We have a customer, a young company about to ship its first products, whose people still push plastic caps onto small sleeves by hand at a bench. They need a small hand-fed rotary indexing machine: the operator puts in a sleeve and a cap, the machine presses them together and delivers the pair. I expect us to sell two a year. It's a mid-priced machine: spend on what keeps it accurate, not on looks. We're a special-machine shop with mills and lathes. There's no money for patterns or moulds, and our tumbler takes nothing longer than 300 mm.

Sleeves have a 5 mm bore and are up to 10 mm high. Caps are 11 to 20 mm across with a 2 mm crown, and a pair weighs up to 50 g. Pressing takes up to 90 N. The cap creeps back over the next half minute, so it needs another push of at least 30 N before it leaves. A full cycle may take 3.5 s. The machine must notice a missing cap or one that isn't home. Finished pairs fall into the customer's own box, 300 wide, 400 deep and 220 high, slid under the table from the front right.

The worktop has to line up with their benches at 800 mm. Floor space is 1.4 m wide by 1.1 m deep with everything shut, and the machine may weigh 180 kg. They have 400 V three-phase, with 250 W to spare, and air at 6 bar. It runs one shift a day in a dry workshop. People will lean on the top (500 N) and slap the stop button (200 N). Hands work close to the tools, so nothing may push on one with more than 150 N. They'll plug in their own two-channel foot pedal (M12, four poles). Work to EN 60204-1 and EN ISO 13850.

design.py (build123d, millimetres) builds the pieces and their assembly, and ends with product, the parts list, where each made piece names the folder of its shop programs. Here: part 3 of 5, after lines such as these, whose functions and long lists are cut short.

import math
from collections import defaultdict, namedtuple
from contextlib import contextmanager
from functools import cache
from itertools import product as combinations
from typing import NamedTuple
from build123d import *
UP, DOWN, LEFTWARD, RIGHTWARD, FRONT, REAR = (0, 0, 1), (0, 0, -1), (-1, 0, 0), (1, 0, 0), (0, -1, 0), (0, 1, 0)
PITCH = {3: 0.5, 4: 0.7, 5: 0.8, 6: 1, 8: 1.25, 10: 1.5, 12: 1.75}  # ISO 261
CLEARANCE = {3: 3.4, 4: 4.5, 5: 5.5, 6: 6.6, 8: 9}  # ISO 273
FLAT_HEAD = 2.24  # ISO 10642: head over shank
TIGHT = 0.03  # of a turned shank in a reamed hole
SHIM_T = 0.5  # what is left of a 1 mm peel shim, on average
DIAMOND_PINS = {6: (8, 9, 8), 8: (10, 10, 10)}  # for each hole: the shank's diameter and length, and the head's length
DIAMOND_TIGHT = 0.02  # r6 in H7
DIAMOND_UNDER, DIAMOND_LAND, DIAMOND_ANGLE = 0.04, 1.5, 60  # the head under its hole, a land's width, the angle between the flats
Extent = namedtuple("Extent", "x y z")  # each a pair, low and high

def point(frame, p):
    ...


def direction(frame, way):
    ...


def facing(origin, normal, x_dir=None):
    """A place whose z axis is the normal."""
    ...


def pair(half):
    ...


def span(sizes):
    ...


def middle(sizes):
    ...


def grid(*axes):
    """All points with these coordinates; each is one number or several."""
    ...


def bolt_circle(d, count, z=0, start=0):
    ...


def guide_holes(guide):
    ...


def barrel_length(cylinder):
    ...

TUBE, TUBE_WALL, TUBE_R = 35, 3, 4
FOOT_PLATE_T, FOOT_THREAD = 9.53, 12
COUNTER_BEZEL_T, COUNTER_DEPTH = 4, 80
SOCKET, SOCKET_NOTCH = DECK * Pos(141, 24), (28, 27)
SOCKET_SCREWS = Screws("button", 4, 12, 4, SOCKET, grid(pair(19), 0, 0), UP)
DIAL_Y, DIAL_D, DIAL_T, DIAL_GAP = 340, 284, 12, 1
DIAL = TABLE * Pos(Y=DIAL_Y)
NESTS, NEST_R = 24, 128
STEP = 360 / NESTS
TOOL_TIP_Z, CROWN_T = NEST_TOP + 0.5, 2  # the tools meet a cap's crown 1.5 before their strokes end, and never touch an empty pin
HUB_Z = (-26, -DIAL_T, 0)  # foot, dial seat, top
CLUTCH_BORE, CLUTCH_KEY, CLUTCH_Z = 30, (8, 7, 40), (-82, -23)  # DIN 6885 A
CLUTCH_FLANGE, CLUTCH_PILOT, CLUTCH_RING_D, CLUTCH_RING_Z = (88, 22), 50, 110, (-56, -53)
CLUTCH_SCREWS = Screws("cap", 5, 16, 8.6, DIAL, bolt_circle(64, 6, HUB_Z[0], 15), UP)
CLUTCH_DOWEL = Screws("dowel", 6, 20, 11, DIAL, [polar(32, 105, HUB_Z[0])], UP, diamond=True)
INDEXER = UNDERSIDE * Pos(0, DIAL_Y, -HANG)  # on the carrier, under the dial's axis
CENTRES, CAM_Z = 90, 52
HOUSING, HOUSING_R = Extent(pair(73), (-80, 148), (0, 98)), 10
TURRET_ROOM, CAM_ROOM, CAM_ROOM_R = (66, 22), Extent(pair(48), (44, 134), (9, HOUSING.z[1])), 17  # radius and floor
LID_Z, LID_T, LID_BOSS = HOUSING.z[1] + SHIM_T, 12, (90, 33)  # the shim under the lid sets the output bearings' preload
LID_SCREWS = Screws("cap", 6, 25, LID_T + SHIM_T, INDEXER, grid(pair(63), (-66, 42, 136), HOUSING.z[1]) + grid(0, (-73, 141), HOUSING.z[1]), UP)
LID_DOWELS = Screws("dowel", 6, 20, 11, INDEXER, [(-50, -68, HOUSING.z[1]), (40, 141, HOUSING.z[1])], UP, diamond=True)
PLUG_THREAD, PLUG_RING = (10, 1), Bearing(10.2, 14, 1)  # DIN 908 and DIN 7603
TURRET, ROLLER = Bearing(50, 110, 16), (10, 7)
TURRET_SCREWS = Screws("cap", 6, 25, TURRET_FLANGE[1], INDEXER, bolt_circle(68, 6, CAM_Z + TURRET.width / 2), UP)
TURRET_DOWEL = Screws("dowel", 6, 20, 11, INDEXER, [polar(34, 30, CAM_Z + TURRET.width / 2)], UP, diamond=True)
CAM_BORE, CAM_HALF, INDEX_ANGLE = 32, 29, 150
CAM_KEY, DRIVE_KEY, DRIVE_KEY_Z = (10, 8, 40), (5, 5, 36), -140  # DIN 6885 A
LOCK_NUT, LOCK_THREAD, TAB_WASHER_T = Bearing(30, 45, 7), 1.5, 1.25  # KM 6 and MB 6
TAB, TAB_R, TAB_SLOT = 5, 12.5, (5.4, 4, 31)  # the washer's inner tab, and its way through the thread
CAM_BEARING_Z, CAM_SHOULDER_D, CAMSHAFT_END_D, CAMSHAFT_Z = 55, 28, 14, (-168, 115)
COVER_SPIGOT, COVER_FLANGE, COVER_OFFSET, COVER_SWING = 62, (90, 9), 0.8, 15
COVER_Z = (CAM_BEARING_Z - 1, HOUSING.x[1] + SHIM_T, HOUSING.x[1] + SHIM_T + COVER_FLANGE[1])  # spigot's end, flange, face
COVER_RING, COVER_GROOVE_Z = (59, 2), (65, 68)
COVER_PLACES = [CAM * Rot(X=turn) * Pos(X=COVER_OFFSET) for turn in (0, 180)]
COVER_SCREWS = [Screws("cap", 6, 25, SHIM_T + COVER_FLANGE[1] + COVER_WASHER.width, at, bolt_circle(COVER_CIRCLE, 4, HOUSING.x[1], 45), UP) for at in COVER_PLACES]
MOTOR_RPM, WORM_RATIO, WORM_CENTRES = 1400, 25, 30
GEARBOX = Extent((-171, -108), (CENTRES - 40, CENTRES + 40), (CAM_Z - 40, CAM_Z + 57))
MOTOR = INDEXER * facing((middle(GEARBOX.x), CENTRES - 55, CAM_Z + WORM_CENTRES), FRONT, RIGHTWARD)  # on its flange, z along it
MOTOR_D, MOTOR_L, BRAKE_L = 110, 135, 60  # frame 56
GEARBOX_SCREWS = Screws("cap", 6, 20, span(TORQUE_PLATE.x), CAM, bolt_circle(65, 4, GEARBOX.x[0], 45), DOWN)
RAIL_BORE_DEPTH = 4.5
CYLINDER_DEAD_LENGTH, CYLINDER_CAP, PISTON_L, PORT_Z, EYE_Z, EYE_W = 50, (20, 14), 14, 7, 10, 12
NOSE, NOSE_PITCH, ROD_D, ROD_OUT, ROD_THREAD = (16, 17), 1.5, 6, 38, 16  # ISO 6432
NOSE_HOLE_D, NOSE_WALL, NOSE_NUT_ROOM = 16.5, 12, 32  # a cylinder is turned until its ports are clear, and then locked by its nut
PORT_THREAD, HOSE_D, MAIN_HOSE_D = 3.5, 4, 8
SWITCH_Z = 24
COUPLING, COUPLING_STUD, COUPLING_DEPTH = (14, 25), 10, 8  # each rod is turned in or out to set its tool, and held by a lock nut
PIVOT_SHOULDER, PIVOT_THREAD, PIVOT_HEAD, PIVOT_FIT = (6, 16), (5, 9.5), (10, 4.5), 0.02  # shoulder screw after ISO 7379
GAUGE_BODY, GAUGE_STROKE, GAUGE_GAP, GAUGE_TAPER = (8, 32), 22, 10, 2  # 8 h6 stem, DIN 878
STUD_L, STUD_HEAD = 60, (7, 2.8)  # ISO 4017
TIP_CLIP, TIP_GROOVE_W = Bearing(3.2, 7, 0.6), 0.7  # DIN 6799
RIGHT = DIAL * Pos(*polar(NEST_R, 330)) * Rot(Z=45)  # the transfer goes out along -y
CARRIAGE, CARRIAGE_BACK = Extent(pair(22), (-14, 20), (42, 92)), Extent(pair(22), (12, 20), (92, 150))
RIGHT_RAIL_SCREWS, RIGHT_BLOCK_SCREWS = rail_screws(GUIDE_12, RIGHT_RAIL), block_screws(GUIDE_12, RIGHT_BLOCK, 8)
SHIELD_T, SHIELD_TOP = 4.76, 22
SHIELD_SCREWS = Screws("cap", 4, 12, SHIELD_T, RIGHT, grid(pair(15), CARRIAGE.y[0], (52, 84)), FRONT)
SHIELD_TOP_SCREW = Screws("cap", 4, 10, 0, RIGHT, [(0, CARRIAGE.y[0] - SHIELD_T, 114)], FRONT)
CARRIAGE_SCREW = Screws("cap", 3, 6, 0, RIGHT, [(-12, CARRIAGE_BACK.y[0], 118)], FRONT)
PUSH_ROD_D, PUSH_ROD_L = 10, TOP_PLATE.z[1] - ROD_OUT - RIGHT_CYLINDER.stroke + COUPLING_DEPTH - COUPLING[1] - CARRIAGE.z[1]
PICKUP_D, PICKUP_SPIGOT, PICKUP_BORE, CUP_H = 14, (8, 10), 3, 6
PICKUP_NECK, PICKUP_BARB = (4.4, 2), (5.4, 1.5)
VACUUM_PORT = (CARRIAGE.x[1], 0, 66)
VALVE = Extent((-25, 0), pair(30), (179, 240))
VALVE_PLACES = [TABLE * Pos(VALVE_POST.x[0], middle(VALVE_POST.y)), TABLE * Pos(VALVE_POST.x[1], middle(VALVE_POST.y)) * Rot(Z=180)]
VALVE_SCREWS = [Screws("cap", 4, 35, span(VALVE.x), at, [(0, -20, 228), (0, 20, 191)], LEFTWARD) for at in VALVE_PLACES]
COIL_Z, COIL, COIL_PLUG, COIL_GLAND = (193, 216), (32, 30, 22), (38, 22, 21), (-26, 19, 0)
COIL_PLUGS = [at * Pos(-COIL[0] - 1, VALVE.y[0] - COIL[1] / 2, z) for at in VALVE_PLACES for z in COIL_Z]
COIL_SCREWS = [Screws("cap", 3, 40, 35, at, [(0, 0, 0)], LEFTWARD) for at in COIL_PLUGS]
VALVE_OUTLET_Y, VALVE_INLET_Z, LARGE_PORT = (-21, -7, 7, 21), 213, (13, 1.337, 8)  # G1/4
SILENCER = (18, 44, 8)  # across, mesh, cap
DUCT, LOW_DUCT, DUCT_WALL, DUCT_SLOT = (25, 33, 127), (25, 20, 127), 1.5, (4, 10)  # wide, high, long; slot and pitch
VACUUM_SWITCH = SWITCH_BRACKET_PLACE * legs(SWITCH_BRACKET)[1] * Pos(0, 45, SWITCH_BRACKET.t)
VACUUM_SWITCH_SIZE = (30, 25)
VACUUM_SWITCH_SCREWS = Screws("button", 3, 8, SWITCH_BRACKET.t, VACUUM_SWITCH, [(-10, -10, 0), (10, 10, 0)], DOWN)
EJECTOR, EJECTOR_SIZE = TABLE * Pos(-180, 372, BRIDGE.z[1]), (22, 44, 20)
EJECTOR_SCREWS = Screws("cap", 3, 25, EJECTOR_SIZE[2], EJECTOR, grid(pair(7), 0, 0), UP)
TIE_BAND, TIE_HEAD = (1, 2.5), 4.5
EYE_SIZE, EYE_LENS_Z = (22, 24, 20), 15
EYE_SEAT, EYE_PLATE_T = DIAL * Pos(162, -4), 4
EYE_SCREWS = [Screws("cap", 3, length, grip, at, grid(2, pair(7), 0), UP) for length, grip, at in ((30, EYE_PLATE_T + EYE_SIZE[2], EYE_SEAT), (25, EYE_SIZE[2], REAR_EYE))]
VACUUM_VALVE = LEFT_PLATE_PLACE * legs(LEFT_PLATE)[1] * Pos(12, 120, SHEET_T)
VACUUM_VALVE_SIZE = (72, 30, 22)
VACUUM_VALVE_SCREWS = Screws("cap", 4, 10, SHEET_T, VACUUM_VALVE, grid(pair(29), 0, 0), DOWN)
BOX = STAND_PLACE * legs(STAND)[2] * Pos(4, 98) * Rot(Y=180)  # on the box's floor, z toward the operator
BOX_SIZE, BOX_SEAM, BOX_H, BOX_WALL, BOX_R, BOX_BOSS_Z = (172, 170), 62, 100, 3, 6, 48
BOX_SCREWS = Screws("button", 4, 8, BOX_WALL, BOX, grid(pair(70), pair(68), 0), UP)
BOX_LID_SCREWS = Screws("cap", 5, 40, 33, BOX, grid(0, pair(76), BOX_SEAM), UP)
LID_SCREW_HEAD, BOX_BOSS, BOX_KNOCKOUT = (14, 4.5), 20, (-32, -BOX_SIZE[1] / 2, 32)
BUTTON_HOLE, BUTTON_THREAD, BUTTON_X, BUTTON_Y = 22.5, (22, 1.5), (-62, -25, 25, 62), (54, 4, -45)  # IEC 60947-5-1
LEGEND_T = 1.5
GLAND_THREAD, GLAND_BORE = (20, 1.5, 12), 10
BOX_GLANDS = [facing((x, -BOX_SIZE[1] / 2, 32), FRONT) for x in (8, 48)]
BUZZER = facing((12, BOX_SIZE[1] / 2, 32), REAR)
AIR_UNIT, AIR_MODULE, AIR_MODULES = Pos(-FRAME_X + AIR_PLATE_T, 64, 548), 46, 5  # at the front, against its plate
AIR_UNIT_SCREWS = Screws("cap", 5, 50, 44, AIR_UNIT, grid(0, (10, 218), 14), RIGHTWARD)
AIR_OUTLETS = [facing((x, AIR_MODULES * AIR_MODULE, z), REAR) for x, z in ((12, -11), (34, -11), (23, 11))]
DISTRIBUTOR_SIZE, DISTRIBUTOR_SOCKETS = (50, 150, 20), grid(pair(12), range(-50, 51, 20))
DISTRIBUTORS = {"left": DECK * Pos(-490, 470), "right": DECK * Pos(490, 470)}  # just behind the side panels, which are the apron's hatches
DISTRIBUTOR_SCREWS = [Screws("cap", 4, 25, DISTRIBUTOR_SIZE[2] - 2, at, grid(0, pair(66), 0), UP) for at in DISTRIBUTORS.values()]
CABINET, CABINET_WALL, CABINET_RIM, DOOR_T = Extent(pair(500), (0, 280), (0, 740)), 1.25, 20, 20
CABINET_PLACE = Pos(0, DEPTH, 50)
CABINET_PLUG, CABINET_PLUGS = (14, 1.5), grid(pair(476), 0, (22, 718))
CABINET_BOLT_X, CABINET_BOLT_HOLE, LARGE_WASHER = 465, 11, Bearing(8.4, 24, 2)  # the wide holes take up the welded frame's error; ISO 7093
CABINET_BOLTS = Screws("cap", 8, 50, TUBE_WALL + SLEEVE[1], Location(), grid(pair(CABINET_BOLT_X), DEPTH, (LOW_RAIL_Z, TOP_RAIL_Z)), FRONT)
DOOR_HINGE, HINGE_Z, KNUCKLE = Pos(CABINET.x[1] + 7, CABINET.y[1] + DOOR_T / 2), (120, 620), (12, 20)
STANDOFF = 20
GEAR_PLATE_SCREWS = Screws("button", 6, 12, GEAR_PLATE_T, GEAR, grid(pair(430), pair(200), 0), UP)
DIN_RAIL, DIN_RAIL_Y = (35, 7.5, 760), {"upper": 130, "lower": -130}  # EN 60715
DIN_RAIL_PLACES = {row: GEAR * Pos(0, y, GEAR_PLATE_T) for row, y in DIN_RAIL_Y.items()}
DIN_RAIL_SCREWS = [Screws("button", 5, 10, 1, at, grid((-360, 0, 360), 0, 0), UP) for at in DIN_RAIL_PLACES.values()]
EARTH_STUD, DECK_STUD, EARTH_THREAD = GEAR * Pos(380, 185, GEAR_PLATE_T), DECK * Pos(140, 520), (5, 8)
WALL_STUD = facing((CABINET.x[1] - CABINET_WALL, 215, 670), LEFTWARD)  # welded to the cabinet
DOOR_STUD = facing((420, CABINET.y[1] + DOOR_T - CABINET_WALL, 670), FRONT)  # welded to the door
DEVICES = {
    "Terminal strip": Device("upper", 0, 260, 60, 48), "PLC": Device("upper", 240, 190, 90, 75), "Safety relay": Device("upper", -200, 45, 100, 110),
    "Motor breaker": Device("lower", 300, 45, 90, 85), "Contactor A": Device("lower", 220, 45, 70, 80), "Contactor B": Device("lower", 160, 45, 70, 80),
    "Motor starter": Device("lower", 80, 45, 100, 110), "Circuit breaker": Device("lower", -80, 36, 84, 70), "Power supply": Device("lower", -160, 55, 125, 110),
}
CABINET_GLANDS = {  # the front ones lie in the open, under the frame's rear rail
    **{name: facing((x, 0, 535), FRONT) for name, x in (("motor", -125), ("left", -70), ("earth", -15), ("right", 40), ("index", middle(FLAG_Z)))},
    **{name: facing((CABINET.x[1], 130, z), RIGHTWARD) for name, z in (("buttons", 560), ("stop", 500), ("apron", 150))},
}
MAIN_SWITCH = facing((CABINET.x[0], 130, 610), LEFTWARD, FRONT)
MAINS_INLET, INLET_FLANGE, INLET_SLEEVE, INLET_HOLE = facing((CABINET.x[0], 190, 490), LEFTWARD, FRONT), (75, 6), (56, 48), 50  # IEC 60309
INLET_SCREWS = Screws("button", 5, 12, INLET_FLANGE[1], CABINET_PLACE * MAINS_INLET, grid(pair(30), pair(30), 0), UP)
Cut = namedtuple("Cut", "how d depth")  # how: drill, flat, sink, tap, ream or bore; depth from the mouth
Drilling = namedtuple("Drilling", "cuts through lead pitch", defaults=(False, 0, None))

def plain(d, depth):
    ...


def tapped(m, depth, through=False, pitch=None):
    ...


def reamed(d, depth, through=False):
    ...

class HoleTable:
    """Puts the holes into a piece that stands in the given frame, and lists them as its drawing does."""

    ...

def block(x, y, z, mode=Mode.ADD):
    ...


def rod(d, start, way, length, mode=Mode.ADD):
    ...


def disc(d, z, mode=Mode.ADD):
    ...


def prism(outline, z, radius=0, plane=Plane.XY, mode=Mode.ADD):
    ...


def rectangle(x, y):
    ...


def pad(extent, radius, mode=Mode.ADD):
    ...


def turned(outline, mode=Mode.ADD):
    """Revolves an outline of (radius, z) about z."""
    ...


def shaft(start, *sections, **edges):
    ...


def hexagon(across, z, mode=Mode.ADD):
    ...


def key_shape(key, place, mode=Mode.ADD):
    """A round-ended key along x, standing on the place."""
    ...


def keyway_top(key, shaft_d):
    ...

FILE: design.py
@cache
def make_carriage():
    """The vacuum comes in at its side and goes down through the pick-up."""
    seat, port = reamed(PICKUP_SPIGOT[0], VACUUM_PORT[2] - CARRIAGE.z[0] + 3), tapped(5, 6)
    with BuildPart() as carriage:
        block(*CARRIAGE)
        block(*CARRIAGE_BACK)
        holes = HoleTable(carriage, RIGHT)
        holes.clear(RIGHT_BLOCK_SCREWS, span(CARRIAGE_BACK.y))
        holes.tap(SHIELD_SCREWS)
        holes.tap(CARRIAGE_SCREW, span(CARRIAGE_BACK.y))
        holes.add(tapped(ROD_D, 12), [(0, 0, CARRIAGE.z[1])], UP)
        holes.add(seat, [(0, 0, CARRIAGE.z[0])], DOWN)
        holes.add(port._replace(cuts=(port.cuts[0], port.cuts[1]._replace(depth=VACUUM_PORT[0]))), [VACUUM_PORT], RIGHTWARD)
    return holes.finished()


@cache
def make_shield():
    half = [(CARRIAGE.x[1], CARRIAGE.z[0]), (CARRIAGE.x[1], CARRIAGE.z[1]), (SHIELD_TOP / 2, CARRIAGE_BACK.z[1])]
    with BuildPart() as shield:
        prism(half + [(-x, z) for x, z in reversed(half)], (-CARRIAGE.y[0], SHIELD_T - CARRIAGE.y[0]), 1.5, Plane.XZ)
        holes = HoleTable(shield, RIGHT)
        holes.clear(SHIELD_SCREWS, SHIELD_T)
        holes.tap(SHIELD_TOP_SCREW, SHIELD_T)
    return holes.finished()


@cache
def make_push_rod():
    outline = shaft(-COUPLING_STUD, (ROD_D, -2), (ROD_D - 1.6, 0), (PUSH_ROD_D, PUSH_ROD_L), lead=0.6)
    with BuildPart() as bar:
        turned(outline)
        holes = HoleTable(bar)
        holes.add(tapped(ROD_D, COUPLING_STUD + 2), [(0, 0, PUSH_ROD_L)], UP)
        holes.add(plain(3, PUSH_ROD_D), [(PUSH_ROD_D / 2, 0, 8)], RIGHTWARD)  # for a tommy bar
    return holes.finished(outline=outline)


@cache
def make_pickup():
    shoulder, top = TOOL_TIP_Z + CUP_H, CARRIAGE.z[0] + PICKUP_SPIGOT[1]
    neck = shoulder - PICKUP_NECK[1]
    outline = shaft(neck - PICKUP_BARB[1], (PICKUP_BARB[0], neck), (PICKUP_NECK[0], shoulder), (PICKUP_D, CARRIAGE.z[0]), (PICKUP_SPIGOT[0] + TIGHT, top), lead=0.4)
    with BuildPart() as pickup:
        turned(outline)
        holes = HoleTable(pickup)
        for z, way in ((top, UP), (outline[0][1], DOWN)):
            holes.add(Drilling((Cut("drill", PICKUP_BORE, (top - outline[0][1]) / 2 + 0.5),)), [(0, 0, z)], way)
    return holes.finished(outline=outline)


# ------------------------------------------------------------------ bought pieces: fasteners and machine elements

CAP_HEAD = {3: 5.5, 4: 7, 5: 8.5, 6: 10, 8: 13}  # ISO 4762
BUTTON_HEAD = {3: 5.7, 4: 7.6, 5: 9.5, 6: 10.5}  # ISO 7380
HEX_KEY = {3: 2.5, 4: 3, 5: 4, 6: 5, 8: 6}
NUTS = {  # thread, flats, height
    "M4": (4, 7, 2), "M5": (5, 8, 4.7), "M6": (6, 10, 3), "M8": (8, 13, 6.8), "M8 thin": (8, 13, 4), "M12": (12, 18, 6), "M16": (16, 22, 5), "M20": (20, 26, 6), "M22": (22, 26, 6)}


@cache
def make_screw(head, m, length):
    r, key = m / 2, HEX_KEY[m] * (1 if head == "cap" else 0.65 if head == "set" else 0.8)
    top = {"cap": m, "button": 0.55 * m}.get(head, 0)
    if head == "cap":
        crown = [(r, 0), (CAP_HEAD[m] / 2, 0), (CAP_HEAD[m] / 2, 0.9 * m), (0.45 * CAP_HEAD[m], m)]
    elif head == "button":
        crown = [(r, 0), (BUTTON_HEAD[m] / 2, 0), (BUTTON_HEAD[m] / 2, 0.08 * m), (0.39 * BUTTON_HEAD[m], 0.35 * m), (0.22 * BUTTON_HEAD[m], top)]
    else:
        crown = [(r, r - FLAT_HEAD * r), (FLAT_HEAD * r, 0)] if head == "flat" else [(r, 0)]
    with BuildPart() as screw:
        turned([(0, -length), (0.78 * r, -length), (r, 0.11 * m - length), *crown, (0, top)])
        hexagon(key, (top - 0.45 * m, top), Mode.SUBTRACT)
    return screw.part


@cache
def make_shoulder_screw():
    (d, shoulder), (m, threaded), (_, top) = PIVOT_SHOULDER, PIVOT_THREAD, PIVOT_HEAD
    with BuildPart() as screw:
        turned(shaft(-shoulder - threaded, (m, -shoulder), (d - PIVOT_FIT, 0), PIVOT_HEAD, lead=0.1))
        hexagon(d / 2, (top / 2, top), Mode.SUBTRACT)
    return screw.part


@cache
def make_dowel(d, length):
    with BuildPart() as dowel:
        turned(shaft(0, (d, length), lead=d / 10))
    return dowel.part


@cache
def make_diamond_pin(d):
    """A round shank under z = 0, and a head that four flats relieve toward x."""
    (shank_d, shank, head), across, slope = DIAMOND_PINS[d], d - DIAMOND_UNDER, math.tan(math.radians(DIAMOND_ANGLE / 2))
    tip = (math.sqrt(across**2 - DIAMOND_LAND**2) + DIAMOND_LAND / slope) / 2
    with BuildPart() as pin:
        turned([(0, 0), (across / 2, 0), *shaft(0, (across, head), lead=d / 10)[3:]])
        prism([(tip * slope, 0), (0, tip), (-tip * slope, 0), (0, -tip)], (0, head), mode=Mode.INTERSECT)
        turned(shaft(-shank, (shank_d + DIAMOND_TIGHT, 0), lead=0.4))
    return pin.part


@cache
def make_nut(size):
    m, flats, high = NUTS[size]
    with BuildPart() as nut:
        hexagon(flats, (0, high))
        disc(m, (0, high), Mode.SUBTRACT)
    return nut.part


@cache
def make_ring(ring):
    """A washer, shim or sealing ring."""
    with BuildPart() as piece:
        disc(ring.outer, (0, ring.width))
        disc(ring.bore, (0, ring.width), Mode.SUBTRACT)
    return piece.part


@cache
def make_cover_shim():
    z = (HOUSING.x[1], COVER_Z[1])
    with BuildPart() as shim:
        disc(COVER_FLANGE[0], z)
        disc(COVER_SPIGOT + 1, z, Mode.SUBTRACT)
        HoleTable(shim, COVER_PLACES[0]).clear(COVER_SCREWS[0], SHIM_T)
    return shim.part


@cache
def make_lid_shim():
    z = (HOUSING.z[1], LID_Z)
    with BuildPart() as shim:
        pad(HOUSING._replace(z=z), HOUSING_R)
        disc(2 * TURRET_ROOM[0], z, Mode.SUBTRACT)
        pad(CAM_ROOM._replace(z=z), CAM_ROOM_R, Mode.SUBTRACT)
        HoleTable(shim).add(plain(CLEARANCE[LID_SCREWS.m], SHIM_T), [(x, y, LID_Z) for x, y, _ in LID_SCREWS.points + LID_DOWELS.points], UP)
    return shim.part


@cache
def make_tip_clip():
    """Open toward +x."""
    with BuildPart() as clip:
        add(make_ring(TIP_CLIP))
        block((0, TIP_CLIP.outer), pair(1.35), (0, TIP_CLIP.width), Mode.SUBTRACT)
    return clip.part


@cache
def make_stud():
    with BuildPart() as stud:
        turned(shaft(-STUD_L, (4, 0), lead=0.4))
        hexagon(STUD_HEAD[0], (0, STUD_HEAD[1]))
    return stud.part


@cache
def make_levelling_foot():
    with BuildPart() as foot:
        turned([(0, 0), (20, 0), (20, 5), (9, 12), (FOOT_THREAD / 2, 12), (FOOT_THREAD / 2, 70), (0, 70)])
        hexagon(14, (12, 17))
    return foot.part


@cache
def make_key(key):
    with BuildPart() as piece:
        key_shape(key, Location())
    return piece.part


def raceway(bearing, z):
    """The radius of a tapered bearing's outer raceway. The cone's back is at z = 0."""
    return bearing.outer / 2 - (bearing.outer - bearing.bore) / 2 * (0.08 + 0.32 * z / bearing.width)


@cache
def make_cone(bearing):
    bore, width, rib = bearing.bore / 2, bearing.width, (bearing.outer - bearing.bore) / 4
    with BuildPart() as cone:
        turned([(bore, 0), (bore + rib, 0), *[(raceway(bearing, z) - 0.03, z) for z in (0.2 * width, 0.88 * width)], (bore + rib / 2, 0.92 * width), (bore, 0.92 * width)])
    return cone.part


@cache
def make_cup(bearing):
    front, back = 0.2 * bearing.width, bearing.width
    with BuildPart() as cup:
        turned([(raceway(bearing, front), front), (bearing.outer / 2, front), (bearing.outer / 2, back), (raceway(bearing, back), back)])
    return cup.part


@cache
def make_shaft_seal(seal):
    """Open toward the oil at z = 0."""
    lip, rim, width = seal.bore / 2, seal.outer / 2, seal.width
    with BuildPart() as ring:
        turned([(rim - 1.5, 0), (rim, 0), (rim, width), (lip + 1, width), (lip - 0.2, 2), (lip + 1, 1), (lip + 2.2, width - 1.5), (rim - 1.5, width - 1.5)])
    return ring.part


@cache
def make_o_ring():
    with BuildPart() as ring:
        Torus(sum(COVER_RING) / 2, COVER_RING[1] / 2)
    return ring.part


@cache
def make_lock_nut():
    with BuildPart() as nut:
        disc(LOCK_NUT.outer, (0, LOCK_NUT.width))
        disc(LOCK_NUT.bore, (0, LOCK_NUT.width), Mode.SUBTRACT)
        with PolarLocations(LOCK_NUT.outer / 2, 4):
            Box(4, 5, 3 * LOCK_NUT.width, mode=Mode.SUBTRACT)
    return nut.part


@cache
def make_tab_washer():
    with BuildPart() as washer:
        with BuildSketch():
            Circle(19)
            with PolarLocations(21.5, 13):
                Rectangle(6, 4)
            Circle(LOCK_NUT.bore / 2 + 0.1, mode=Mode.SUBTRACT)
            Polygon(*rectangle((TAB_R, 17), pair(TAB / 2)), align=None)
        extrude(amount=TAB_WASHER_T)
    return washer.part


@cache
def make_oil_plug():
    with BuildPart() as plug:
        turned(shaft(-8, (PLUG_THREAD[0], 0), (14, 3)))
        hexagon(5, (-2, 3), Mode.SUBTRACT)
    return plug.part


# ------------------------------------------------------------------ bought pieces: the dial's drive


@cache
def make_turret():
    """In the dwell, the cam's rib stands between two of its rollers."""
    z = pair(TURRET.width / 2)
    with BuildPart() as turret:
        disc(TURRET.outer, z)
        disc(TURRET.bore, z, Mode.SUBTRACT)
        with PolarLocations(TURRET.outer / 2 + ROLLER[1] / 2, NESTS, STEP / 2):
            Cylinder(ROLLER[0] / 2, ROLLER[1] + 1, rotation=(0, 90, 0))
        holes = HoleTable(turret, INDEXER * Pos(Z=CAM_Z))
        holes.tap(TURRET_SCREWS, TURRET.width)
        holes.tap(TURRET_DOWEL)
    return holes.finished()


def index_law(turn):
    """Steps of the turret after this angle of the cam, from the middle of a dwell: a cycloid between dwells."""
    whole, rest = divmod(turn, 360)
    share = min(max((rest - (360 - INDEX_ANGLE) / 2) / INDEX_ANGLE, 0), 1)
    return whole + share - math.sin(2 * math.pi * share) / (2 * math.pi)


@cache
def make_cam():
    """Its rib bears on a roller with each flank: there is no play."""
    tip, root = TURRET.outer / 2 + 1, TURRET.outer / 2 + ROLLER[1] + 1.5
    end = CENTRES - math.sqrt(root**2 - CAM_HALF**2)

    def rib_section(turn):
        corners, rate = [], STEP * (index_law(turn + 0.5) - index_law(turn - 0.5))
        for r, side in ((tip, -1), (tip, 1), (root + 2, 1), (root + 2, -1)):
            flank = ROLLER[0] / 2 * math.hypot(1, rate * r / (CENTRES - r))  # the roller's radius over the cosine of the pressure angle
            angle = math.radians(STEP * index_law(turn)) + side * (math.radians(STEP / 2) - math.asin(flank / r))
            corners.append(point(Rot(Z=turn), (0, r * math.cos(angle) - CENTRES, r * math.sin(angle))))
        return Wire.make_polygon(corners)

    rib = Solid.make_loft([rib_section(turn) for turn in range(-525, 526, 15)])
    with BuildPart() as cam:
        with BuildSketch(Plane.XZ):
            with BuildLine():
                Polyline((end, -CAM_HALF), (CAM_BORE / 2, -CAM_HALF), (CAM_BORE / 2, CAM_HALF), (end, CAM_HALF))
                ThreePointArc((end, CAM_HALF), (CENTRES - root, 0), (end, -CAM_HALF))
            make_face()
        revolve(axis=Axis.Z)
        add(rib)
        block((0, keyway_top(CAM_KEY, CAM_BORE)), pair(CAM_KEY[0] / 2), pair(CAM_HALF), Mode.SUBTRACT)
    return cam.part


WORM_D, WHEEL_HUB_D, ROTOR_SHAFT_D, ROTOR_D = 15, 25, 9, 56


@cache
def make_worm_gearbox():
    x, worm_z, flange_y = middle(GEARBOX.x), CAM_Z + WORM_CENTRES, MOTOR.position.Y - DIAL_Y
    with BuildPart() as gearbox:
        prism(rectangle(GEARBOX.y, GEARBOX.z), GEARBOX.x, 8, Plane.YZ)
        rod(50, (x, flange_y, worm_z), REAR, 20)
        rod(80, (x, flange_y, worm_z), REAR, 7)
        rod(2 * WORM_CENTRES - 8, (x - 12, CENTRES, CAM_Z), RIGHTWARD, 24, Mode.SUBTRACT)
        rod(WHEEL_HUB_D + 0.1, (GEARBOX.x[0], CENTRES, CAM_Z), RIGHTWARD, span(GEARBOX.x), Mode.SUBTRACT)
        rod(WORM_D + 5, (x, CENTRES - 22, worm_z), REAR, 44, Mode.SUBTRACT)
        rod(ROTOR_SHAFT_D + 0.1, (x, flange_y, worm_z), REAR, 90, Mode.SUBTRACT)
        holes = HoleTable(gearbox, INDEXER)
        holes.tap(GEARBOX_SCREWS)
    return holes.finished()


@cache
def make_worm_wheel():
    z, centre = (GEARBOX.x[0] + 0.5, GEARBOX.x[1]), middle(GEARBOX.x)
    with BuildPart() as wheel:
        disc(WHEEL_HUB_D, z)
        disc(2 * WORM_CENTRES - WORM_D - 1, (centre - 11.9, centre + 11.9))
        disc(CAMSHAFT_END_D, z, Mode.SUBTRACT)
        block((0, keyway_top(DRIVE_KEY, CAMSHAFT_END_D)), pair(DRIVE_KEY[0] / 2), z, Mode.SUBTRACT)
    return wheel.part


@cache
def make_motor():
    with BuildPart() as motor:
        disc(80, (0, 10))
        disc(MOTOR_D - 14, (10, MOTOR_L))
        with Locations((0, 0, MOTOR_L / 2 + 5)), PolarLocations(MOTOR_D / 2 - 5, 20):
            Box(9, 2.5, MOTOR_L - 30)
        block((-MOTOR_D / 2 - 30, -40), pair(34), (35, 105))  # terminal box
        disc(ROTOR_D + 0.6, (29.9, 115.1), Mode.SUBTRACT)
        disc(ROTOR_SHAFT_D + 0.1, (0, MOTOR_L), Mode.SUBTRACT)
    return motor.part


@cache
def make_motor_brake():
    """Magnet, spring plate and fan cowl."""
    end, r = MOTOR_L + BRAKE_L, MOTOR_D / 2
    with BuildPart() as brake:
        turned([(32, MOTOR_L), (r, MOTOR_L), (r, end - 10), (r - 10, end), (0, end), (0, end - 1), (r - 11, end - 1), (r - 1, end - 11), (r - 1, MOTOR_L + 2), (40, MOTOR_L + 2),
                (40, MOTOR_L + 35), (6, MOTOR_L + 35), (6, MOTOR_L + 7.4), (32, MOTOR_L + 7.4)])
        with Locations((0, 0, end)), PolarLocations(26, 12):
            Box(24, 5, 4, mode=Mode.SUBTRACT)
    return brake.part


@cache
def make_motor_rotor():
    """Worm, cage, brake disc and fan on one shaft."""
    d = ROTOR_SHAFT_D
    with BuildPart() as rotor:
        turned(shaft(-88, (d, -73), (WORM_D, -37), (d, 30), (ROTOR_D, 115), (d, MOTOR_L + 0.2), (60, MOTOR_L + 7.2), (d, MOTOR_L + 40), (24, MOTOR_L + 52)))
        with Locations((0, 0, MOTOR_L + 46)), PolarLocations(25, 6):
            Box(30, 2, 10)
    return rotor.part


@cache
def make_proximity_switch(size):
    with BuildPart() as switch:
        turned(shaft(0, size))
    return switch.part


CLUTCH_NECK_D, CLUTCH_SPRINGS_D = 40, 70


@cache
def make_clutch_hub():
    """With its setting nut, disc springs, switch ring and balls."""
    (foot, top), balls = CLUTCH_Z, HUB_Z[0] - CLUTCH_FLANGE[1]
    with BuildPart() as hub:
        turned(shaft(foot, (CLUTCH_NECK_D + 6, foot + 4), (CLUTCH_SPRINGS_D, CLUTCH_RING_Z[0]), (CLUTCH_RING_D, CLUTCH_RING_Z[1]), (CLUTCH_FLANGE[0] - 8, balls), (CLUTCH_NECK_D, top)))
        disc(CLUTCH_BORE, CLUTCH_Z, Mode.SUBTRACT)
        block((0, keyway_top(CLUTCH_KEY, CLUTCH_BORE)), pair(CLUTCH_KEY[0] / 2), CLUTCH_Z, Mode.SUBTRACT)
    return hub.part


@cache
def make_clutch_flange():
    """With the preloaded four-point bearing on which it turns."""
    z = (HUB_Z[0] - CLUTCH_FLANGE[1], CLUTCH_Z[1] - 0.3)
    with BuildPart() as flange:
        turned(shaft(z[0], (CLUTCH_FLANGE[0], HUB_Z[0]), (CLUTCH_PILOT - 0.02, z[1])))
        disc(CLUTCH_NECK_D + 0.04, z, Mode.SUBTRACT)
        holes = HoleTable(flange, DIAL)
        holes.tap(CLUTCH_SCREWS)
        holes.tap(CLUTCH_DOWEL)
    return holes.finished()


# ------------------------------------------------------------------ bought pieces: guides and pneumatics


def rail_outline(guide, play=0):
    half, top = guide.size / 2 + play, guide.rail_high + play
    side = [(half, 0), (half, top - 4.5), (half - 1, top - 3.5), (half - 1, top - 2.5), (half, top - 1.5), (half, top)]
    return side + [(-y, z) for y, z in reversed(side)]


@cache
def make_guide_rail(guide):
    with BuildPart() as rail:
        prism(rail_outline(guide), (0, guide.length), plane=Plane.YZ)
        holes = HoleTable(rail)
        holes.add(Drilling((Cut("flat", 6, RAIL_BORE_DEPTH), Cut("drill", 3.5, guide.rail_high)), True), grid(guide_holes(guide), 0, guide.rail_high), UP)
    return holes.finished()


@cache
def make_guide_block(guide):
    with BuildPart() as carriage:
        block(pair(guide.long / 2 - 6), pair(guide.wide / 2), (3, guide.high))
        block(pair(guide.long / 2), pair(guide.wide / 2 - 0.5), (3, guide.high - 0.5))
        prism(rail_outline(guide, 0.03), pair(guide.long), plane=Plane.YZ, mode=Mode.SUBTRACT)
        holes = HoleTable(carriage)
        holes.add(Drilling((Cut("tap", 3, guide.thread + 0.5),), pitch=PITCH[3]), grid(pair(guide.holes / 2), pair(guide.holes / 2), guide.high), UP)
    return holes.finished()


def ports(cylinder):
    """Where the two throttles sit: at the nose, and at the rear."""
    return [(CYLINDER_CAP[0] / 2 - 1, 0, PORT_Z), (cylinder.outer / 2 - 1, 0, barrel_length(cylinder) - PORT_Z)]


@cache
def make_barrel(cylinder):
    """From the shoulder of its nose along z; the rod comes out toward -z."""
    length, dead = barrel_length(cylinder), (CYLINDER_DEAD_LENGTH - PISTON_L) / 2
    with BuildPart() as barrel:
        disc(cylinder.outer - 2, (length, length + 17))
        block(pair(9), pair(EYE_W / 2), (length, length + 17), Mode.INTERSECT)
        rod(6.1, (0, -EYE_W, length + EYE_Z), REAR, 2 * EYE_W, Mode.SUBTRACT)
        turned(shaft(-NOSE[1], (NOSE[0], 0), CYLINDER_CAP, (cylinder.outer, length)))
        disc(cylinder.bore, (dead, length - dead), Mode.SUBTRACT)
        disc(cylinder.bore / 2 + 1, (4, length - 4), Mode.SUBTRACT)
        disc(ROD_D + 0.08, (-NOSE[1], 4), Mode.SUBTRACT)
        for x, _, z in ports(cylinder):
            block((x, x + 2), pair(6), (z - 5, z + 5), Mode.SUBTRACT)
        holes = HoleTable(barrel)
        for port in ports(cylinder):
            holes.add(Drilling((Cut("tap", 5, PORT_THREAD + 0.5), Cut("drill", 2.5, port[0])), pitch=PITCH[5]), [port], RIGHTWARD)
    return holes.finished()


@cache
def make_piston_rod(cylinder):
    """Drawn in."""
    back = barrel_length(cylinder) - (CYLINDER_DEAD_LENGTH - PISTON_L) / 2
    with BuildPart() as piston:
        turned(shaft(-ROD_OUT, (ROD_D, back - PISTON_L), (cylinder.bore - 0.08, back)))
    return piston.part


def elbow(thread, thread_l, body, hose):
    """A push-in elbow on z = 0, with its hose toward x."""
    turned(shaft(-thread_l, (thread, 0), (body, 1.45 * body)))
    rod(hose + 4, (0, 0, 0.9 * body), RIGHTWARD, 1.6 * body)
    rod(hose / 2 + 0.5, (0, 0, 0.9 * body), RIGHTWARD, 1.6 * body, Mode.SUBTRACT)
    disc(hose / 2, (-thread_l, body), Mode.SUBTRACT)


@cache
def make_elbow():
    with BuildPart() as fitting:
        elbow(5, PORT_THREAD, 9, HOSE_D)
    return fitting.part


@cache
def make_throttle():
    with BuildPart() as throttle:
        elbow(5, PORT_THREAD, 9, HOSE_D)
        turned(shaft(12, (7, 16), (3, 19), (6, 23)))
    return throttle.part


@cache
def make_large_elbow():
    with BuildPart() as fitting:
        elbow(LARGE_PORT[0], LARGE_PORT[2] - 1, 15, MAIN_HOSE_D)
    return fitting.part


@cache
def make_inlet_fitting():
    with BuildPart() as fitting:
        turned(shaft(1 - LARGE_PORT[2], (LARGE_PORT[0], 0), (12, 10), (15, 24)))
        hexagon(17, (0, 6))
        disc(MAIN_HOSE_D, (-LARGE_PORT[2], 24), Mode.SUBTRACT)
    return fitting.part


@cache
def make_reed_switch(outer):
    with BuildPart() as switch:
        disc(outer + 2, pair(4))
        block((outer / 2, outer / 2 + 8), pair(4.5), pair(9))
        disc(outer, pair(9), Mode.SUBTRACT)
    return switch.part


@cache
def make_coupling():
    with BuildPart() as coupling:
        turned(shaft(-COUPLING_STUD, (ROD_D, 0), (9, 8), COUPLING))
        hexagon(10, (0, 4))
        holes = HoleTable(coupling)
        holes.add(tapped(ROD_D, COUPLING_DEPTH + 2), [(0, 0, COUPLING[1])], UP)
    return holes.finished()


@cache
def make_gauge():
    with BuildPart() as gauge:
        disc(GAUGE_BODY[0], (-GAUGE_BODY[1], 0))
        disc(5.6, (-GAUGE_STROKE - 7, -3), Mode.SUBTRACT)
        disc(4.06, (-3, 0), Mode.SUBTRACT)
    return gauge.part


@cache
def make_gauge_plunger():
    with BuildPart() as plunger:
        turned(shaft(-7, (5.54, -3), (4, GAUGE_STROKE), lead=0.3))
    return plunger.part


@cache
def make_gauge_plug():
    with BuildPart() as plug:
        pad(Extent(pair(6), pair(6), (-GAUGE_BODY[1] - 30, -GAUGE_BODY[1])), 2)
    return plug.part


@cache
def make_suction_cup():
    with BuildPart() as cup:
        neck, room, lip = PICKUP_NECK[0] / 2 - 0.1, PICKUP_BARB[0] / 2, CUP_H - PICKUP_NECK[1]
        turned([(3.5, 0), (4, 0), (3.6, 2.5), (3.6, CUP_H), (neck, CUP_H), (neck, lip), (room, lip), (room, 2.5)])
    return cup.part


def large_port():
    return Drilling((Cut("tap", LARGE_PORT[0], LARGE_PORT[2]),), pitch=LARGE_PORT[1])


@cache
def make_valve_block():
    x = middle(VALVE.x)
    with BuildPart() as valves:
        block(*VALVE)
        for z in COIL_Z:
            prism(rectangle((-COIL[0] - 1, -1), (z - COIL[2] / 2, z + COIL[2] / 2)), (VALVE.y[1], VALVE.y[1] + COIL[1]), 2, Plane.XZ)
            rod(10, (-15, VALVE.y[0] - COIL[1], z), FRONT, 4)
        holes = HoleTable(valves, VALVE_PLACES[0])
        holes.clear(VALVE_SCREWS[0], span(VALVE.x))
        for screw in COIL_SCREWS[:2]:
            holes.tap(screw)
        holes.add(tapped(5, PORT_THREAD + 1), grid(x, VALVE_OUTLET_Y, VALVE.z[1]), UP)
        holes.add(large_port(), [(x, VALVE.y[1], VALVE_INLET_Z)], REAR)
        holes.add(large_port(), [(x, 0, VALVE.z[0])], DOWN)
    return holes.finished()


@cache
def make_coil_plug():
    with BuildPart() as plug:
        block((-COIL_PLUG[0], 0), pair(COIL_PLUG[1] / 2), pair(COIL_PLUG[2] / 2))
        block((3 - COIL_PLUG[0], -12), (-COIL_PLUG[1] / 2, 1 - COIL_PLUG[1] / 2), pair(COIL_PLUG[2] / 2 - 3), Mode.SUBTRACT)
        rod(11, (COIL_GLAND[0], 0, 0), REAR, COIL_GLAND[1])
        holes = HoleTable(plug, COIL_PLUGS[0])
        holes.clear(COIL_SCREWS[0], COIL_PLUG[0])
    return holes.finished()


@cache
def make_silencer():
    d, length, _ = SILENCER
    with BuildPart() as silencer:
        turned(shaft(1 - LARGE_PORT[2], (LARGE_PORT[0], 0), (d, length / 3), (d - 2, length / 3 + 1.5), (d, 2 * length / 3), (d - 2, 2 * length / 3 + 1.5), (d, length), lead=0.2))
        with Locations((0, 0, length / 2 + 1)), PolarLocations(d / 2, 8):
            Box(2, 1.5, length - 4, mode=Mode.SUBTRACT)
    return silencer.part


@cache
def make_silencer_cap():
    d, length, cap = SILENCER
    with BuildPart() as piece:
        turned(shaft(length, (d + 2, length + cap), lead=1))
    return piece.part


@cache
def make_vacuum_switch():
    side, deep = VACUUM_SWITCH_SIZE
    with BuildPart() as switch:
        pad(Extent(pair(side / 2), pair(side / 2), (0, deep)), 2)
        block(pair(11), (-3, 10), (deep - 1, deep), Mode.SUBTRACT)
        for x in (-8, 0, 8):
            rod(5, (x, -9, deep), UP, 1)
        rod(9, (0, side / 2, 12), REAR, 7)
        holes = HoleTable(switch, VACUUM_SWITCH)
        holes.tap(VACUUM_SWITCH_SCREWS)
    return holes.finished()


EJECTOR_PORTS = {"switch": -15, "vacuum": 7.5, "air": 17}


@cache
def make_ejector():
    wide, long, high = EJECTOR_SIZE
    with BuildPart() as ejector:
        block(pair(wide / 2), pair(long / 2), (0, high))
        for y in EJECTOR_PORTS.values():
            rod(8, (0, y, high), UP, 5)
        holes = HoleTable(ejector, EJECTOR)
        holes.clear(EJECTOR_SCREWS, high)
    return holes.finished()


@cache
def make_vacuum_valve():
    long, high, deep = VACUUM_VALVE_SIZE
    with BuildPart() as valve:
        block(pair(long / 2), pair(high / 2), (0, deep))
        rod(13, (-10, -high / 2, deep / 2), FRONT, 10)
        rod(8, (-10, high / 2, deep / 2), REAR, 8)
        holes = HoleTable(valve, VACUUM_VALVE)
        holes.tap(VACUUM_VALVE_SCREWS)
    return holes.finished()


@cache
def make_air_unit():
    """From the front: lockable shut-off, filter regulator with gauge, soft-start and dump valve, branch with pressure switch, and approach regulator with its bypass valve."""
    deep = AIR_UNIT_SCREWS.grip
    x, centres = deep / 2, [(k + 0.5) * AIR_MODULE for k in range(AIR_MODULES)]
    with BuildPart() as unit:
        for y in centres:
            block((0, deep), (y - AIR_MODULE / 2 + 1, y + AIR_MODULE / 2 - 1), pair(24))
        block((2, deep - 2), (0, AIR_MODULES * AIR_MODULE), pair(22))
        rod(32, (x, centres[0], 24), UP, 20)
        rod(34, (x, centres[1], 24), UP, 48)
        rod(38, (x, centres[1], -24), DOWN, 80)
        rod(10, (x, centres[1], -104), DOWN, 12)
        rod(40, (deep, centres[1], 0), RIGHTWARD, 24)
        for y in centres[2:]:
            block((x - 12, x + 12), (y - 15, y + 15), (24, 60))
        for outlet in AIR_OUTLETS:
            rod(14, outlet.position, REAR, 12)
        holes = HoleTable(unit, AIR_UNIT)
        holes.clear(AIR_UNIT_SCREWS, deep)
        holes.add(large_port(), [(x - 6, 0, -4)], FRONT)
        holes.add(large_port(), [(x, centres[0], -24)], DOWN)
    return holes.finished()


# ------------------------------------------------------------------ bought pieces: electrics


@cache
def make_counter(counter):
    with BuildPart() as piece:
        pad(Extent(*(pair(size / 2) for size in counter.bezel), (0, COUNTER_BEZEL_T)), 1.5)
        block(*(pair(size / 2) for size in counter.case), (-COUNTER_DEPTH, 0))
        for y in counter.rows:
            with Locations((0, y, COUNTER_BEZEL_T)), GridLocations(7, 0, 5 if counter.rows[1:] else 6, 1):
                Box(5, 7, 3, mode=Mode.SUBTRACT)
        if counter.rows[1:]:
            with Locations((0, -17, COUNTER_BEZEL_T)), GridLocations(7, 0, 5, 1):
                Box(4, 8, 5)
            rod(7, (0, 22, COUNTER_BEZEL_T), UP, 3)
        holes = HoleTable(piece)
        holes.add(plain(CLEARANCE[3], COUNTER_BEZEL_T), grid(0, pair(counter.screws), COUNTER_BEZEL_T), UP)
    return holes.finished()


@cache
def make_socket():
    with BuildPart() as socket:
        block(pair(12), pair(12), (0, 24))
        block(pair(25), pair(7), (0, SOCKET_SCREWS.grip))
        rod(17, (0, -12, 11), FRONT, 8)
        rod(11, (0, -20, 11), REAR, 8, Mode.SUBTRACT)
        holes = HoleTable(socket, SOCKET)
        holes.clear(SOCKET_SCREWS, SOCKET_SCREWS.grip)
    return holes.finished()


@cache
def make_optical_sensor():
    long, wide, high = EYE_SIZE
    with BuildPart() as sensor:
        pad(Extent(pair(long / 2), pair(wide / 2), (0, high)), 2)
        rod(7, (-long / 2, 0, EYE_LENS_Z), LEFTWARD, 2)
        holes = HoleTable(sensor, EYE_SEAT)
        holes.clear(EYE_SCREWS[0], high)
    return holes.finished()


@cache
def make_duct(size, slot):
    """Slotted duct with its lid, along x, on its self-adhesive back."""
    wide, high, length = size
    with BuildPart() as duct:
        block(pair(length / 2), pair(wide / 2), (0, high))
        block(pair(length / 2), pair(wide / 2 + 0.8), (high - 5, high))
        block(pair(length / 2), pair(wide / 2 - DUCT_WALL), (DUCT_WALL, high - DUCT_WALL), Mode.SUBTRACT)
        with Locations((0, 0, high / 2)), GridLocations(slot[1], 0, (length // slot[1] - 1) | 1, 1):
            Box(slot[0], 2 * wide, max(high - 16, 9), mode=Mode.SUBTRACT)
    return duct.part


@cache
def make_cable_tie(loop):
    t, wide = TIE_BAND
    with BuildPart() as tie:
        disc(loop + 2 * t, pair(wide / 2))
        block((loop / 2, loop / 2 + TIE_HEAD), pair(TIE_HEAD / 2), pair(TIE_HEAD / 2))
        disc(loop, pair(wide), Mode.SUBTRACT)
    return tie.part


@cache
def make_distributor():
    wide, long, high = DISTRIBUTOR_SIZE
    with BuildPart() as box:
        pad(Extent(pair(wide / 2), pair(long / 2), (0, high - 2)), 4)
        for x, y in DISTRIBUTOR_SOCKETS:
            rod(10, (x, y, 0), UP, high + 8)
        holes = HoleTable(box, DISTRIBUTORS["left"])
        holes.clear(DISTRIBUTOR_SCREWS[0], high - 2)
    return holes.finished()


@cache
def make_grommet(hole, t):
    """Its lip snaps out under the plate."""
    r = hole / 2
    with BuildPart() as grommet:
        turned([(r - 2, -t - 2), (r - 0.5, -t - 2), (r + 0.8, -t), (r, -t), (r, 0), (r + 3, 0), (r + 3, 2), (r - 2, 2)])
    return grommet.part


def box_shell(z, room):
    half_w, half_h = (size / 2 for size in BOX_SIZE)
    pad(Extent(pair(half_w), pair(half_h), z), BOX_R)
    pad(Extent(pair(half_w - BOX_WALL), pair(half_h - BOX_WALL), room), BOX_R - BOX_WALL, Mode.SUBTRACT)
    for side in (1, -1):
        block(pair(BOX_BOSS / 2), (side * (half_h - BOX_BOSS), side * half_h), (max(z[0], BOX_BOSS_Z), z[1]))

@cache
def make_box_base():
    half_w, half_h = (size / 2 for size in BOX_SIZE)
    seam = (BOX_SEAM - 3, BOX_SEAM)
    with BuildPart() as base:
        pad(Extent(pair(half_w + 3), pair(half_h + 3), seam), BOX_R + 3)
        for x, y in grid(pair(62), pair(half_h + 3)) + grid(pair(half_w + 3), 0):
            block((x - 3, x + 3) if y == 0 else (x - 6, x + 6), (y - 6, y + 6) if y == 0 else (y - 3, y + 3), seam)
        box_shell((0, BOX_SEAM), (BOX_WALL, BOX_SEAM))
        rod(GLAND_THREAD[0] + 5, BOX_KNOCKOUT, REAR, 1, Mode.SUBTRACT)
        rod(GLAND_THREAD[0], BOX_KNOCKOUT, REAR, 1)
        holes = HoleTable(base, BOX)
        holes.clear(BOX_SCREWS, BOX_WALL)
        holes.tap(BOX_LID_SCREWS)
        holes.add(plain(GLAND_THREAD[0] + 0.5, BOX_WALL), [at.position for at in BOX_GLANDS], FRONT)
        holes.add(plain(BUTTON_HOLE, BOX_WALL), [BUZZER.position], REAR)
    return holes.finished()


@cache
def make_box_lid():
    with BuildPart() as lid:
        box_shell((BOX_SEAM, BOX_H), (BOX_SEAM, BOX_H - BOX_WALL))
        fillet(lid.edges().group_by(Axis.Z)[-1], 2.5)
        with BuildSketch(Plane.XY.offset(BOX_SEAM + BOX_LID_SCREWS.grip)):
            with Locations(*grid(0, pair(BOX_SIZE[1] / 2))):
                SlotCenterToCenter(BOX_SIZE[1] - 2 * BOX_LID_SCREWS.points[1][1], LID_SCREW_HEAD[0] + 2, rotation=90)
        extrude(amount=BOX_H, mode=Mode.SUBTRACT)
        holes = HoleTable(lid, BOX)
        holes.clear(BOX_LID_SCREWS, BOX_H - BOX_SEAM)
        holes.add(plain(BUTTON_HOLE, BOX_WALL), grid(BUTTON_X, BUTTON_Y, BOX_H), UP)
    return holes.finished()


@cache
def make_lid_screw():
    with BuildPart() as screw:
        turned(shaft(-BOX_LID_SCREWS.length, (BOX_LID_SCREWS.m, 0), LID_SCREW_HEAD))
        block(pair(0.8), pair(5), (2, LID_SCREW_HEAD[1]), Mode.SUBTRACT)
    return screw.part


BUTTON_BARREL, BUTTON_TAIL, CAP_STEM, INLET_TAIL = 16, 50, 14, 28


def button_barrel():
    """The threaded barrel and the contact block behind a panel's face."""
    disc(BUTTON_THREAD[0], (-BUTTON_BARREL, 0))
    block(pair(6), pair(8), (-BUTTON_TAIL, -BUTTON_BARREL))


@cache
def make_button():
    with BuildPart() as button:
        turned(shaft(0, (29.5, 11), lead=1.5))
        disc(23.4, (5, 11), Mode.SUBTRACT)
        disc(CAP_STEM, (0.5, 5), Mode.SUBTRACT)
        button_barrel()
    return button.part


@cache
def make_button_cap(grip=False):
    with BuildPart() as cap:
        turned(shaft(1, (CAP_STEM + 0.04, 5), (23, 12), lead=0.8))
        if grip:
            pad(Extent(pair(3.5), pair(11), (12, 24)), 2)
    return cap.part


@cache
def make_lamp():
    with BuildPart() as lamp:
        turned([(0, 0), (14.75, 0), (14.75, 5), (13, 14), (10, 17), (0, 17)])
        button_barrel()
    return lamp.part


@cache
def make_blank():
    with BuildPart() as blank:
        turned(shaft(-BUTTON_BARREL, (BUTTON_THREAD[0], 0), (28, 3), lead=1))
    return blank.part


@cache
def make_stop_button():
    with BuildPart() as button:
        turned([(0, 0), (15, 0), (15, 24), (18.5, 27), (18.5, 33), (15, 36), (0, 37)])
        button_barrel()
    return button.part


@cache
def make_stop_plate():
    with BuildPart() as plate:
        pad(Extent(pair(19), (-19, 29), (0, LEGEND_T)), 2)
        disc(BUTTON_HOLE, (0, LEGEND_T), Mode.SUBTRACT)
    return plate.part


@cache
def make_legend_plate():
    with BuildPart() as plate:
        disc(30, (0, LEGEND_T))
        block(pair(15), (0, 27), (0, LEGEND_T))
        block(pair(13.5), (16.5, 25.5), (LEGEND_T, LEGEND_T + 0.6))
        disc(BUTTON_HOLE, (0, LEGEND_T), Mode.SUBTRACT)
    return plate.part


@cache
def make_buzzer():
    with BuildPart() as buzzer:
        turned([(0, 0), (21, 0), (21, 21), (16, 32), (0, 34)])
        with Locations((0, 0, 24)), PolarLocations(20, 20):
            Box(6, 2, 10, mode=Mode.SUBTRACT)
        button_barrel()
    return buzzer.part


@cache
def make_main_switch():
    with BuildPart() as switch:
        pad(Extent(pair(32), pair(32), (0, 6)), 4)
        disc(48, (6, 18))
        pad(Extent(pair(6), pair(26), (18, 34)), 3)
        button_barrel()
    return switch.part


@cache
def make_earth_stud():
    with BuildPart() as stud:
        turned(shaft(-EARTH_THREAD[1], (EARTH_THREAD[0], 0), (11, 2), (EARTH_THREAD[0], 14)))
        hexagon(8, (2, 10))
    return stud.part


@cache
def make_mains_inlet():
    (side, t), (d, length) = INLET_FLANGE, INLET_SLEEVE
    with BuildPart() as inlet:
        pad(Extent(pair(side / 2), pair(side / 2), (0, t)), 5)
        turned(shaft(-INLET_TAIL, (INLET_HOLE - 4, 0), (d, length), lead=1))
        disc(d - 6, (length - 36, length), Mode.SUBTRACT)
        for pin in bolt_circle(26.5, 5, length - 36):
            rod(5, pin, UP, 35)
        holes = HoleTable(inlet, INLET_SCREWS.frame)
        holes.clear(INLET_SCREWS, t)
    return holes.finished()


@cache
def make_gland():
    d, _, length = GLAND_THREAD
    with BuildPart() as gland:
        turned([(0, -length), (d / 2, -length), (d / 2, 0), (14.5, 0), (14.5, 2), (10, 2), (10, 12), (12, 12), (12, 24), (8, 29), (0, 29)])
        hexagon(24, (2, 7))
        hexagon(24, (12, 21))
        disc(GLAND_BORE, (-length, 29), Mode.SUBTRACT)
    return gland.part


@cache
def make_cabinet():
    inset = lambda sizes, by: (sizes[0] + by, sizes[1] - by)
    with BuildPart() as cabinet:
        block(*CABINET)
        block(*(inset(sizes, CABINET_WALL) for sizes in CABINET), Mode.SUBTRACT)
        block(inset(CABINET.x, CABINET_RIM), (middle(CABINET.y), CABINET.y[1]), inset(CABINET.z, CABINET_RIM), Mode.SUBTRACT)
        for stud in GEAR_PLATE_SCREWS.seen_from(CABINET_PLACE)[0]:
            rod(14, stud, FRONT, STANDOFF)
        for nut in INLET_SCREWS.seen_from(CABINET_PLACE)[0]:
            rod(10, nut, RIGHTWARD, 6)
        rod(8, WALL_STUD.position, LEFTWARD, 14)
        for plug in CABINET_PLUGS:
            rod(CABINET_PLUG[0], plug, FRONT, CABINET_PLUG[1])
        x, y, _ = DOOR_HINGE.position
        for z in HINGE_Z:
            block((CABINET.x[1], x + 3), (CABINET.y[1] - 24, CABINET.y[1] - 4), (z - KNUCKLE[1], z))
            block((x - 3, x + 3), (CABINET.y[1] - 4, y), (z - KNUCKLE[1], z))
            rod(KNUCKLE[0], (x, y, z), DOWN, KNUCKLE[1])
            rod(KNUCKLE[0] / 2 - 0.1, (x, y, z), UP, KNUCKLE[1])
        holes = HoleTable(cabinet, CABINET_PLACE)
        holes.tap(GEAR_PLATE_SCREWS)
        holes.tap(INLET_SCREWS, 6)
        holes.behind(CABINET_BOLTS, CABINET_WALL, CABINET_BOLT_HOLE)
        for d, at in [(GLAND_THREAD[0] + 0.5, at) for at in CABINET_GLANDS.values()] + [(BUTTON_HOLE, MAIN_SWITCH), (INLET_HOLE, MAINS_INLET)]:
            holes.add(plain(d, CABINET_WALL), [at.position], direction(at, UP))
    return holes.finished()


@cache
def make_cabinet_door():
    y = (CABINET.y[1], CABINET.y[1] + DOOR_T)
    with BuildPart() as door:
        block(pair(CABINET.x[1] - 2), y, (2, CABINET.z[1] - 2))
        block(pair(CABINET.x[1] - 2 - CABINET_WALL), (y[0], y[1] - CABINET_WALL), (2 + CABINET_WALL, CABINET.z[1] - 2 - CABINET_WALL), Mode.SUBTRACT)
        rod(8, DOOR_STUD.position, FRONT, 14)
        x, pin_y, _ = DOOR_HINGE.position
        for z in HINGE_Z:
            block((CABINET.x[1] - 2, x), (pin_y - 3, pin_y + 3), (z, z + KNUCKLE[1]))
            rod(KNUCKLE[0], (x, pin_y, z), UP, KNUCKLE[1])
            rod(KNUCKLE[0] / 2, (x, pin_y, z), UP, KNUCKLE[1], Mode.SUBTRACT)
            rod(28, (CABINET.x[0] + 45, y[1], z), REAR, 4)  # quarter-turn lock
    return door.part


@cache
def make_din_rail():
    wide, high, length = DIN_RAIL
    half = [(13.5, 0), (13.5, high - 1), (wide / 2, high - 1), (wide / 2, high), (12.5, high), (12.5, 1)]
    with BuildPart() as rail:
        prism(half + [(-y, z) for y, z in reversed(half)], pair(length / 2), plane=Plane.YZ)
        holes = HoleTable(rail, DIN_RAIL_PLACES["upper"])
        holes.clear(DIN_RAIL_SCREWS[0], 1)
    return holes.finished()


@cache
def make_device(name):
    """A piece of switchgear with a terminal step above and below, and catches for the rail."""
    device, (rail, seat, _) = DEVICES[name], DIN_RAIL
    x = pair(device.wide / 2)
    with BuildPart() as piece:
        block(x, pair(device.high / 2), (4, 0.7 * device.deep))
        block(x, pair(device.high / 2 - 14), (4, device.deep))
        block(x, pair(rail / 2 + 0.05), (seat - 1.05, seat), Mode.SUBTRACT)
        block(x, pair(rail / 2 - 0.5), (0, seat), Mode.SUBTRACT)
        with Locations((0, 0, 0.7 * device.deep)), GridLocations(10, device.high - 14, int(device.wide // 10), 2):
            Box(5, 6, 8, mode=Mode.SUBTRACT)
    return piece.part


# ------------------------------------------------------------------ where each copy sits, and the order of assembly
#
# Every screw, stud and nut on the dial, its drive and the stations goes in with medium thread locker.

places, bodies, joins, fasteners, order = defaultdict(list), defaultdict(list), [], {}, []
open_steps = [order]


def copy_of(piece, place, body):
    places[piece].append(place)
    name = f"{piece}-{len(places[piece])}"
    bodies[body].append(name)
    return name


def step(names, way, travel, **words):
    open_steps[-1].append({"put": names, "from": [round(v, 6) for v in Vector(way)], "travel": travel, **words})


def put(piece, *at, way=None, travel=60, body="frame", into=None, by="press"):
    """One step. Without a way, each copy comes in along its own z axis. into: the copy that it is joined to."""
    names = [copy_of(piece, place, body) for place in at]
    ways = [tuple(round(v, 6) for v in (Vector(way) if way else direction(place, UP))) for place in at]
    for one in dict.fromkeys(ways):
        step([name for name, own in zip(names, ways) if own == one], one, travel)
    joins.extend([name, into, by] for name in names if into)
    return names


def put_unit(way, travel, *parts):
    """The parts (piece, place, body) of one bought unit."""
    names = [copy_of(*part) for part in parts]
    step(names, way, travel)
    return names


def fasten(*screw_sets, body="frame", into=None, aside=None):
    names = []
    for screws in screw_sets:
        fasteners[screws.piece] = screws
        lift = screws.grip - screws.length * (screws.head == "dowel")
        at = [screws.frame * facing(Vector(p) + Vector(screws.out) * lift, screws.out) for p in screws.points]
        names += put(screws.piece, *at, travel=screws.length + 12, body=body, into=into)
        if aside:
            open_steps[-1][-1]["aside"] = aside
    return names


def locate(dowels, into, body="frame"):
    """Pins that are pressed in before the piece that they locate goes over them. The last is a diamond pin, relieved toward the other, or toward the spigot on the axis."""
    *plain_ones, last = dowels.points
    if plain_ones:
        fasten(dowels._replace(points=plain_ones), body=body, into=into)
    other = plain_ones[0] if plain_ones else (0, 0, last[2])
    put(f"Diamond pin {dowels.m}", dowels.frame * facing(last, dowels.out, Vector(other) - Vector(last)), travel=dowels.length, body=body, into=into)


@contextmanager
def group(name, way, travel):
    """What is built aside, and then put on as one."""
    open_steps.append([])
    yield
    done = open_steps.pop()
    open_steps[-1].append({"group": name, "steps": done})
    step([f"@{name}"], way, travel)


def bearing(name, place, way, body, shaft_copy):
    cone, cup = put_unit(way, 200, (f"{name} cone", place, body), (f"{name} cup", place, "frame"))
    joins.append([cone, shaft_copy, "press"])
    return cup


def guide(size, rail_place, block_place, screws, fixed, moving):
    """For each of the rail's screws, the block is run to the far end."""
    _, carriage = put_unit(direction(rail_place, UP), 60, (f"Guide rail {size.size}", rail_place, fixed), (f"Guide block {size.size}", block_place, moving))
    stands = (rail_place.inverse() * block_place).position.X
    for half, end in ((screws.points[:2], size.length - size.long / 2), (screws.points[2:], size.long / 2)):
        fasten(screws._replace(points=half), body=fixed, aside={carriage: [round(v, 3) for v in direction(rail_place, (end - stands, 0, 0))]})


SWITCH_PLACES, THROTTLE_PLACES = {}, {}


def air_cylinder(name, cylinder, place, out, fixed, moving, way, switch_turns, hoses=(UP, UP)):
    put_unit(way, 110, (f"{name} cylinder", place, fixed), (f"{name} piston rod", place * Pos(Z=-out), moving))
    if name != "Press":
        put("Cylinder nut", place * Pos(Z=-NOSE_WALL) * Rot(X=180), travel=ROD_OUT + out, body=fixed)
    SWITCH_PLACES[name] = [place * Pos(Z=z) * Rot(Z=turn) for z, turn in zip((SWITCH_Z, barrel_length(cylinder) - SWITCH_Z), switch_turns)]
    THROTTLE_PLACES[name] = [place * facing(port, RIGHTWARD, hose) for port, hose in zip(ports(cylinder), hoses)]
    for at in SWITCH_PLACES[name]:
        put(f"Reed switch {cylinder.bore}", at, travel=130, body=fixed, into=f"{name} cylinder-1", by="clamp")
    put("Throttle", *THROTTLE_PLACES[name], travel=20, body=fixed)


def coupling_place(barrel, out):
    return barrel * Pos(Z=COUPLING_DEPTH - COUPLING[1] - ROD_OUT - out)


def couple(barrel, out, way, body, travel=60):
    """A floating coupling on a piston rod, behind its lock nut."""
    place = coupling_place(barrel, out)
    put("Thin nut M6", place * Pos(Z=COUPLING[1]), way=way, travel=30, body=body)
    put("Coupling", place, way=way, travel=travel, body=body)


def bolt_through_tube(bolts):
    put("Bolt sleeve", *(facing(Vector(p) + Vector(bolts.out) * TUBE_WALL, bolts.out) for p in bolts.points), travel=45)
    fasten(bolts)


def put_behind(piece, bolts, t, travel=30):
    """A nut or washer for each bolt, t behind the joint."""
    put(piece, *(bolts.frame * facing(Vector(p) - Vector(bolts.out) * t, -Vector(bolts.out)) for p in bolts.points), travel=travel)


def silencer(place):
    put_unit(direction(place, UP), 12, ("Silencer", place, "frame"), ("Silencer cap", place, "frame"))


def with_nut(piece, place, wall, nut):
    """A part that goes through a wall, and its nut behind it."""
    name, = put(piece, place, travel=70)
    put(nut, place * Pos(Z=-wall) * Rot(X=180), travel=BUTTON_TAIL if nut == "Ring nut" else 30)
    return name
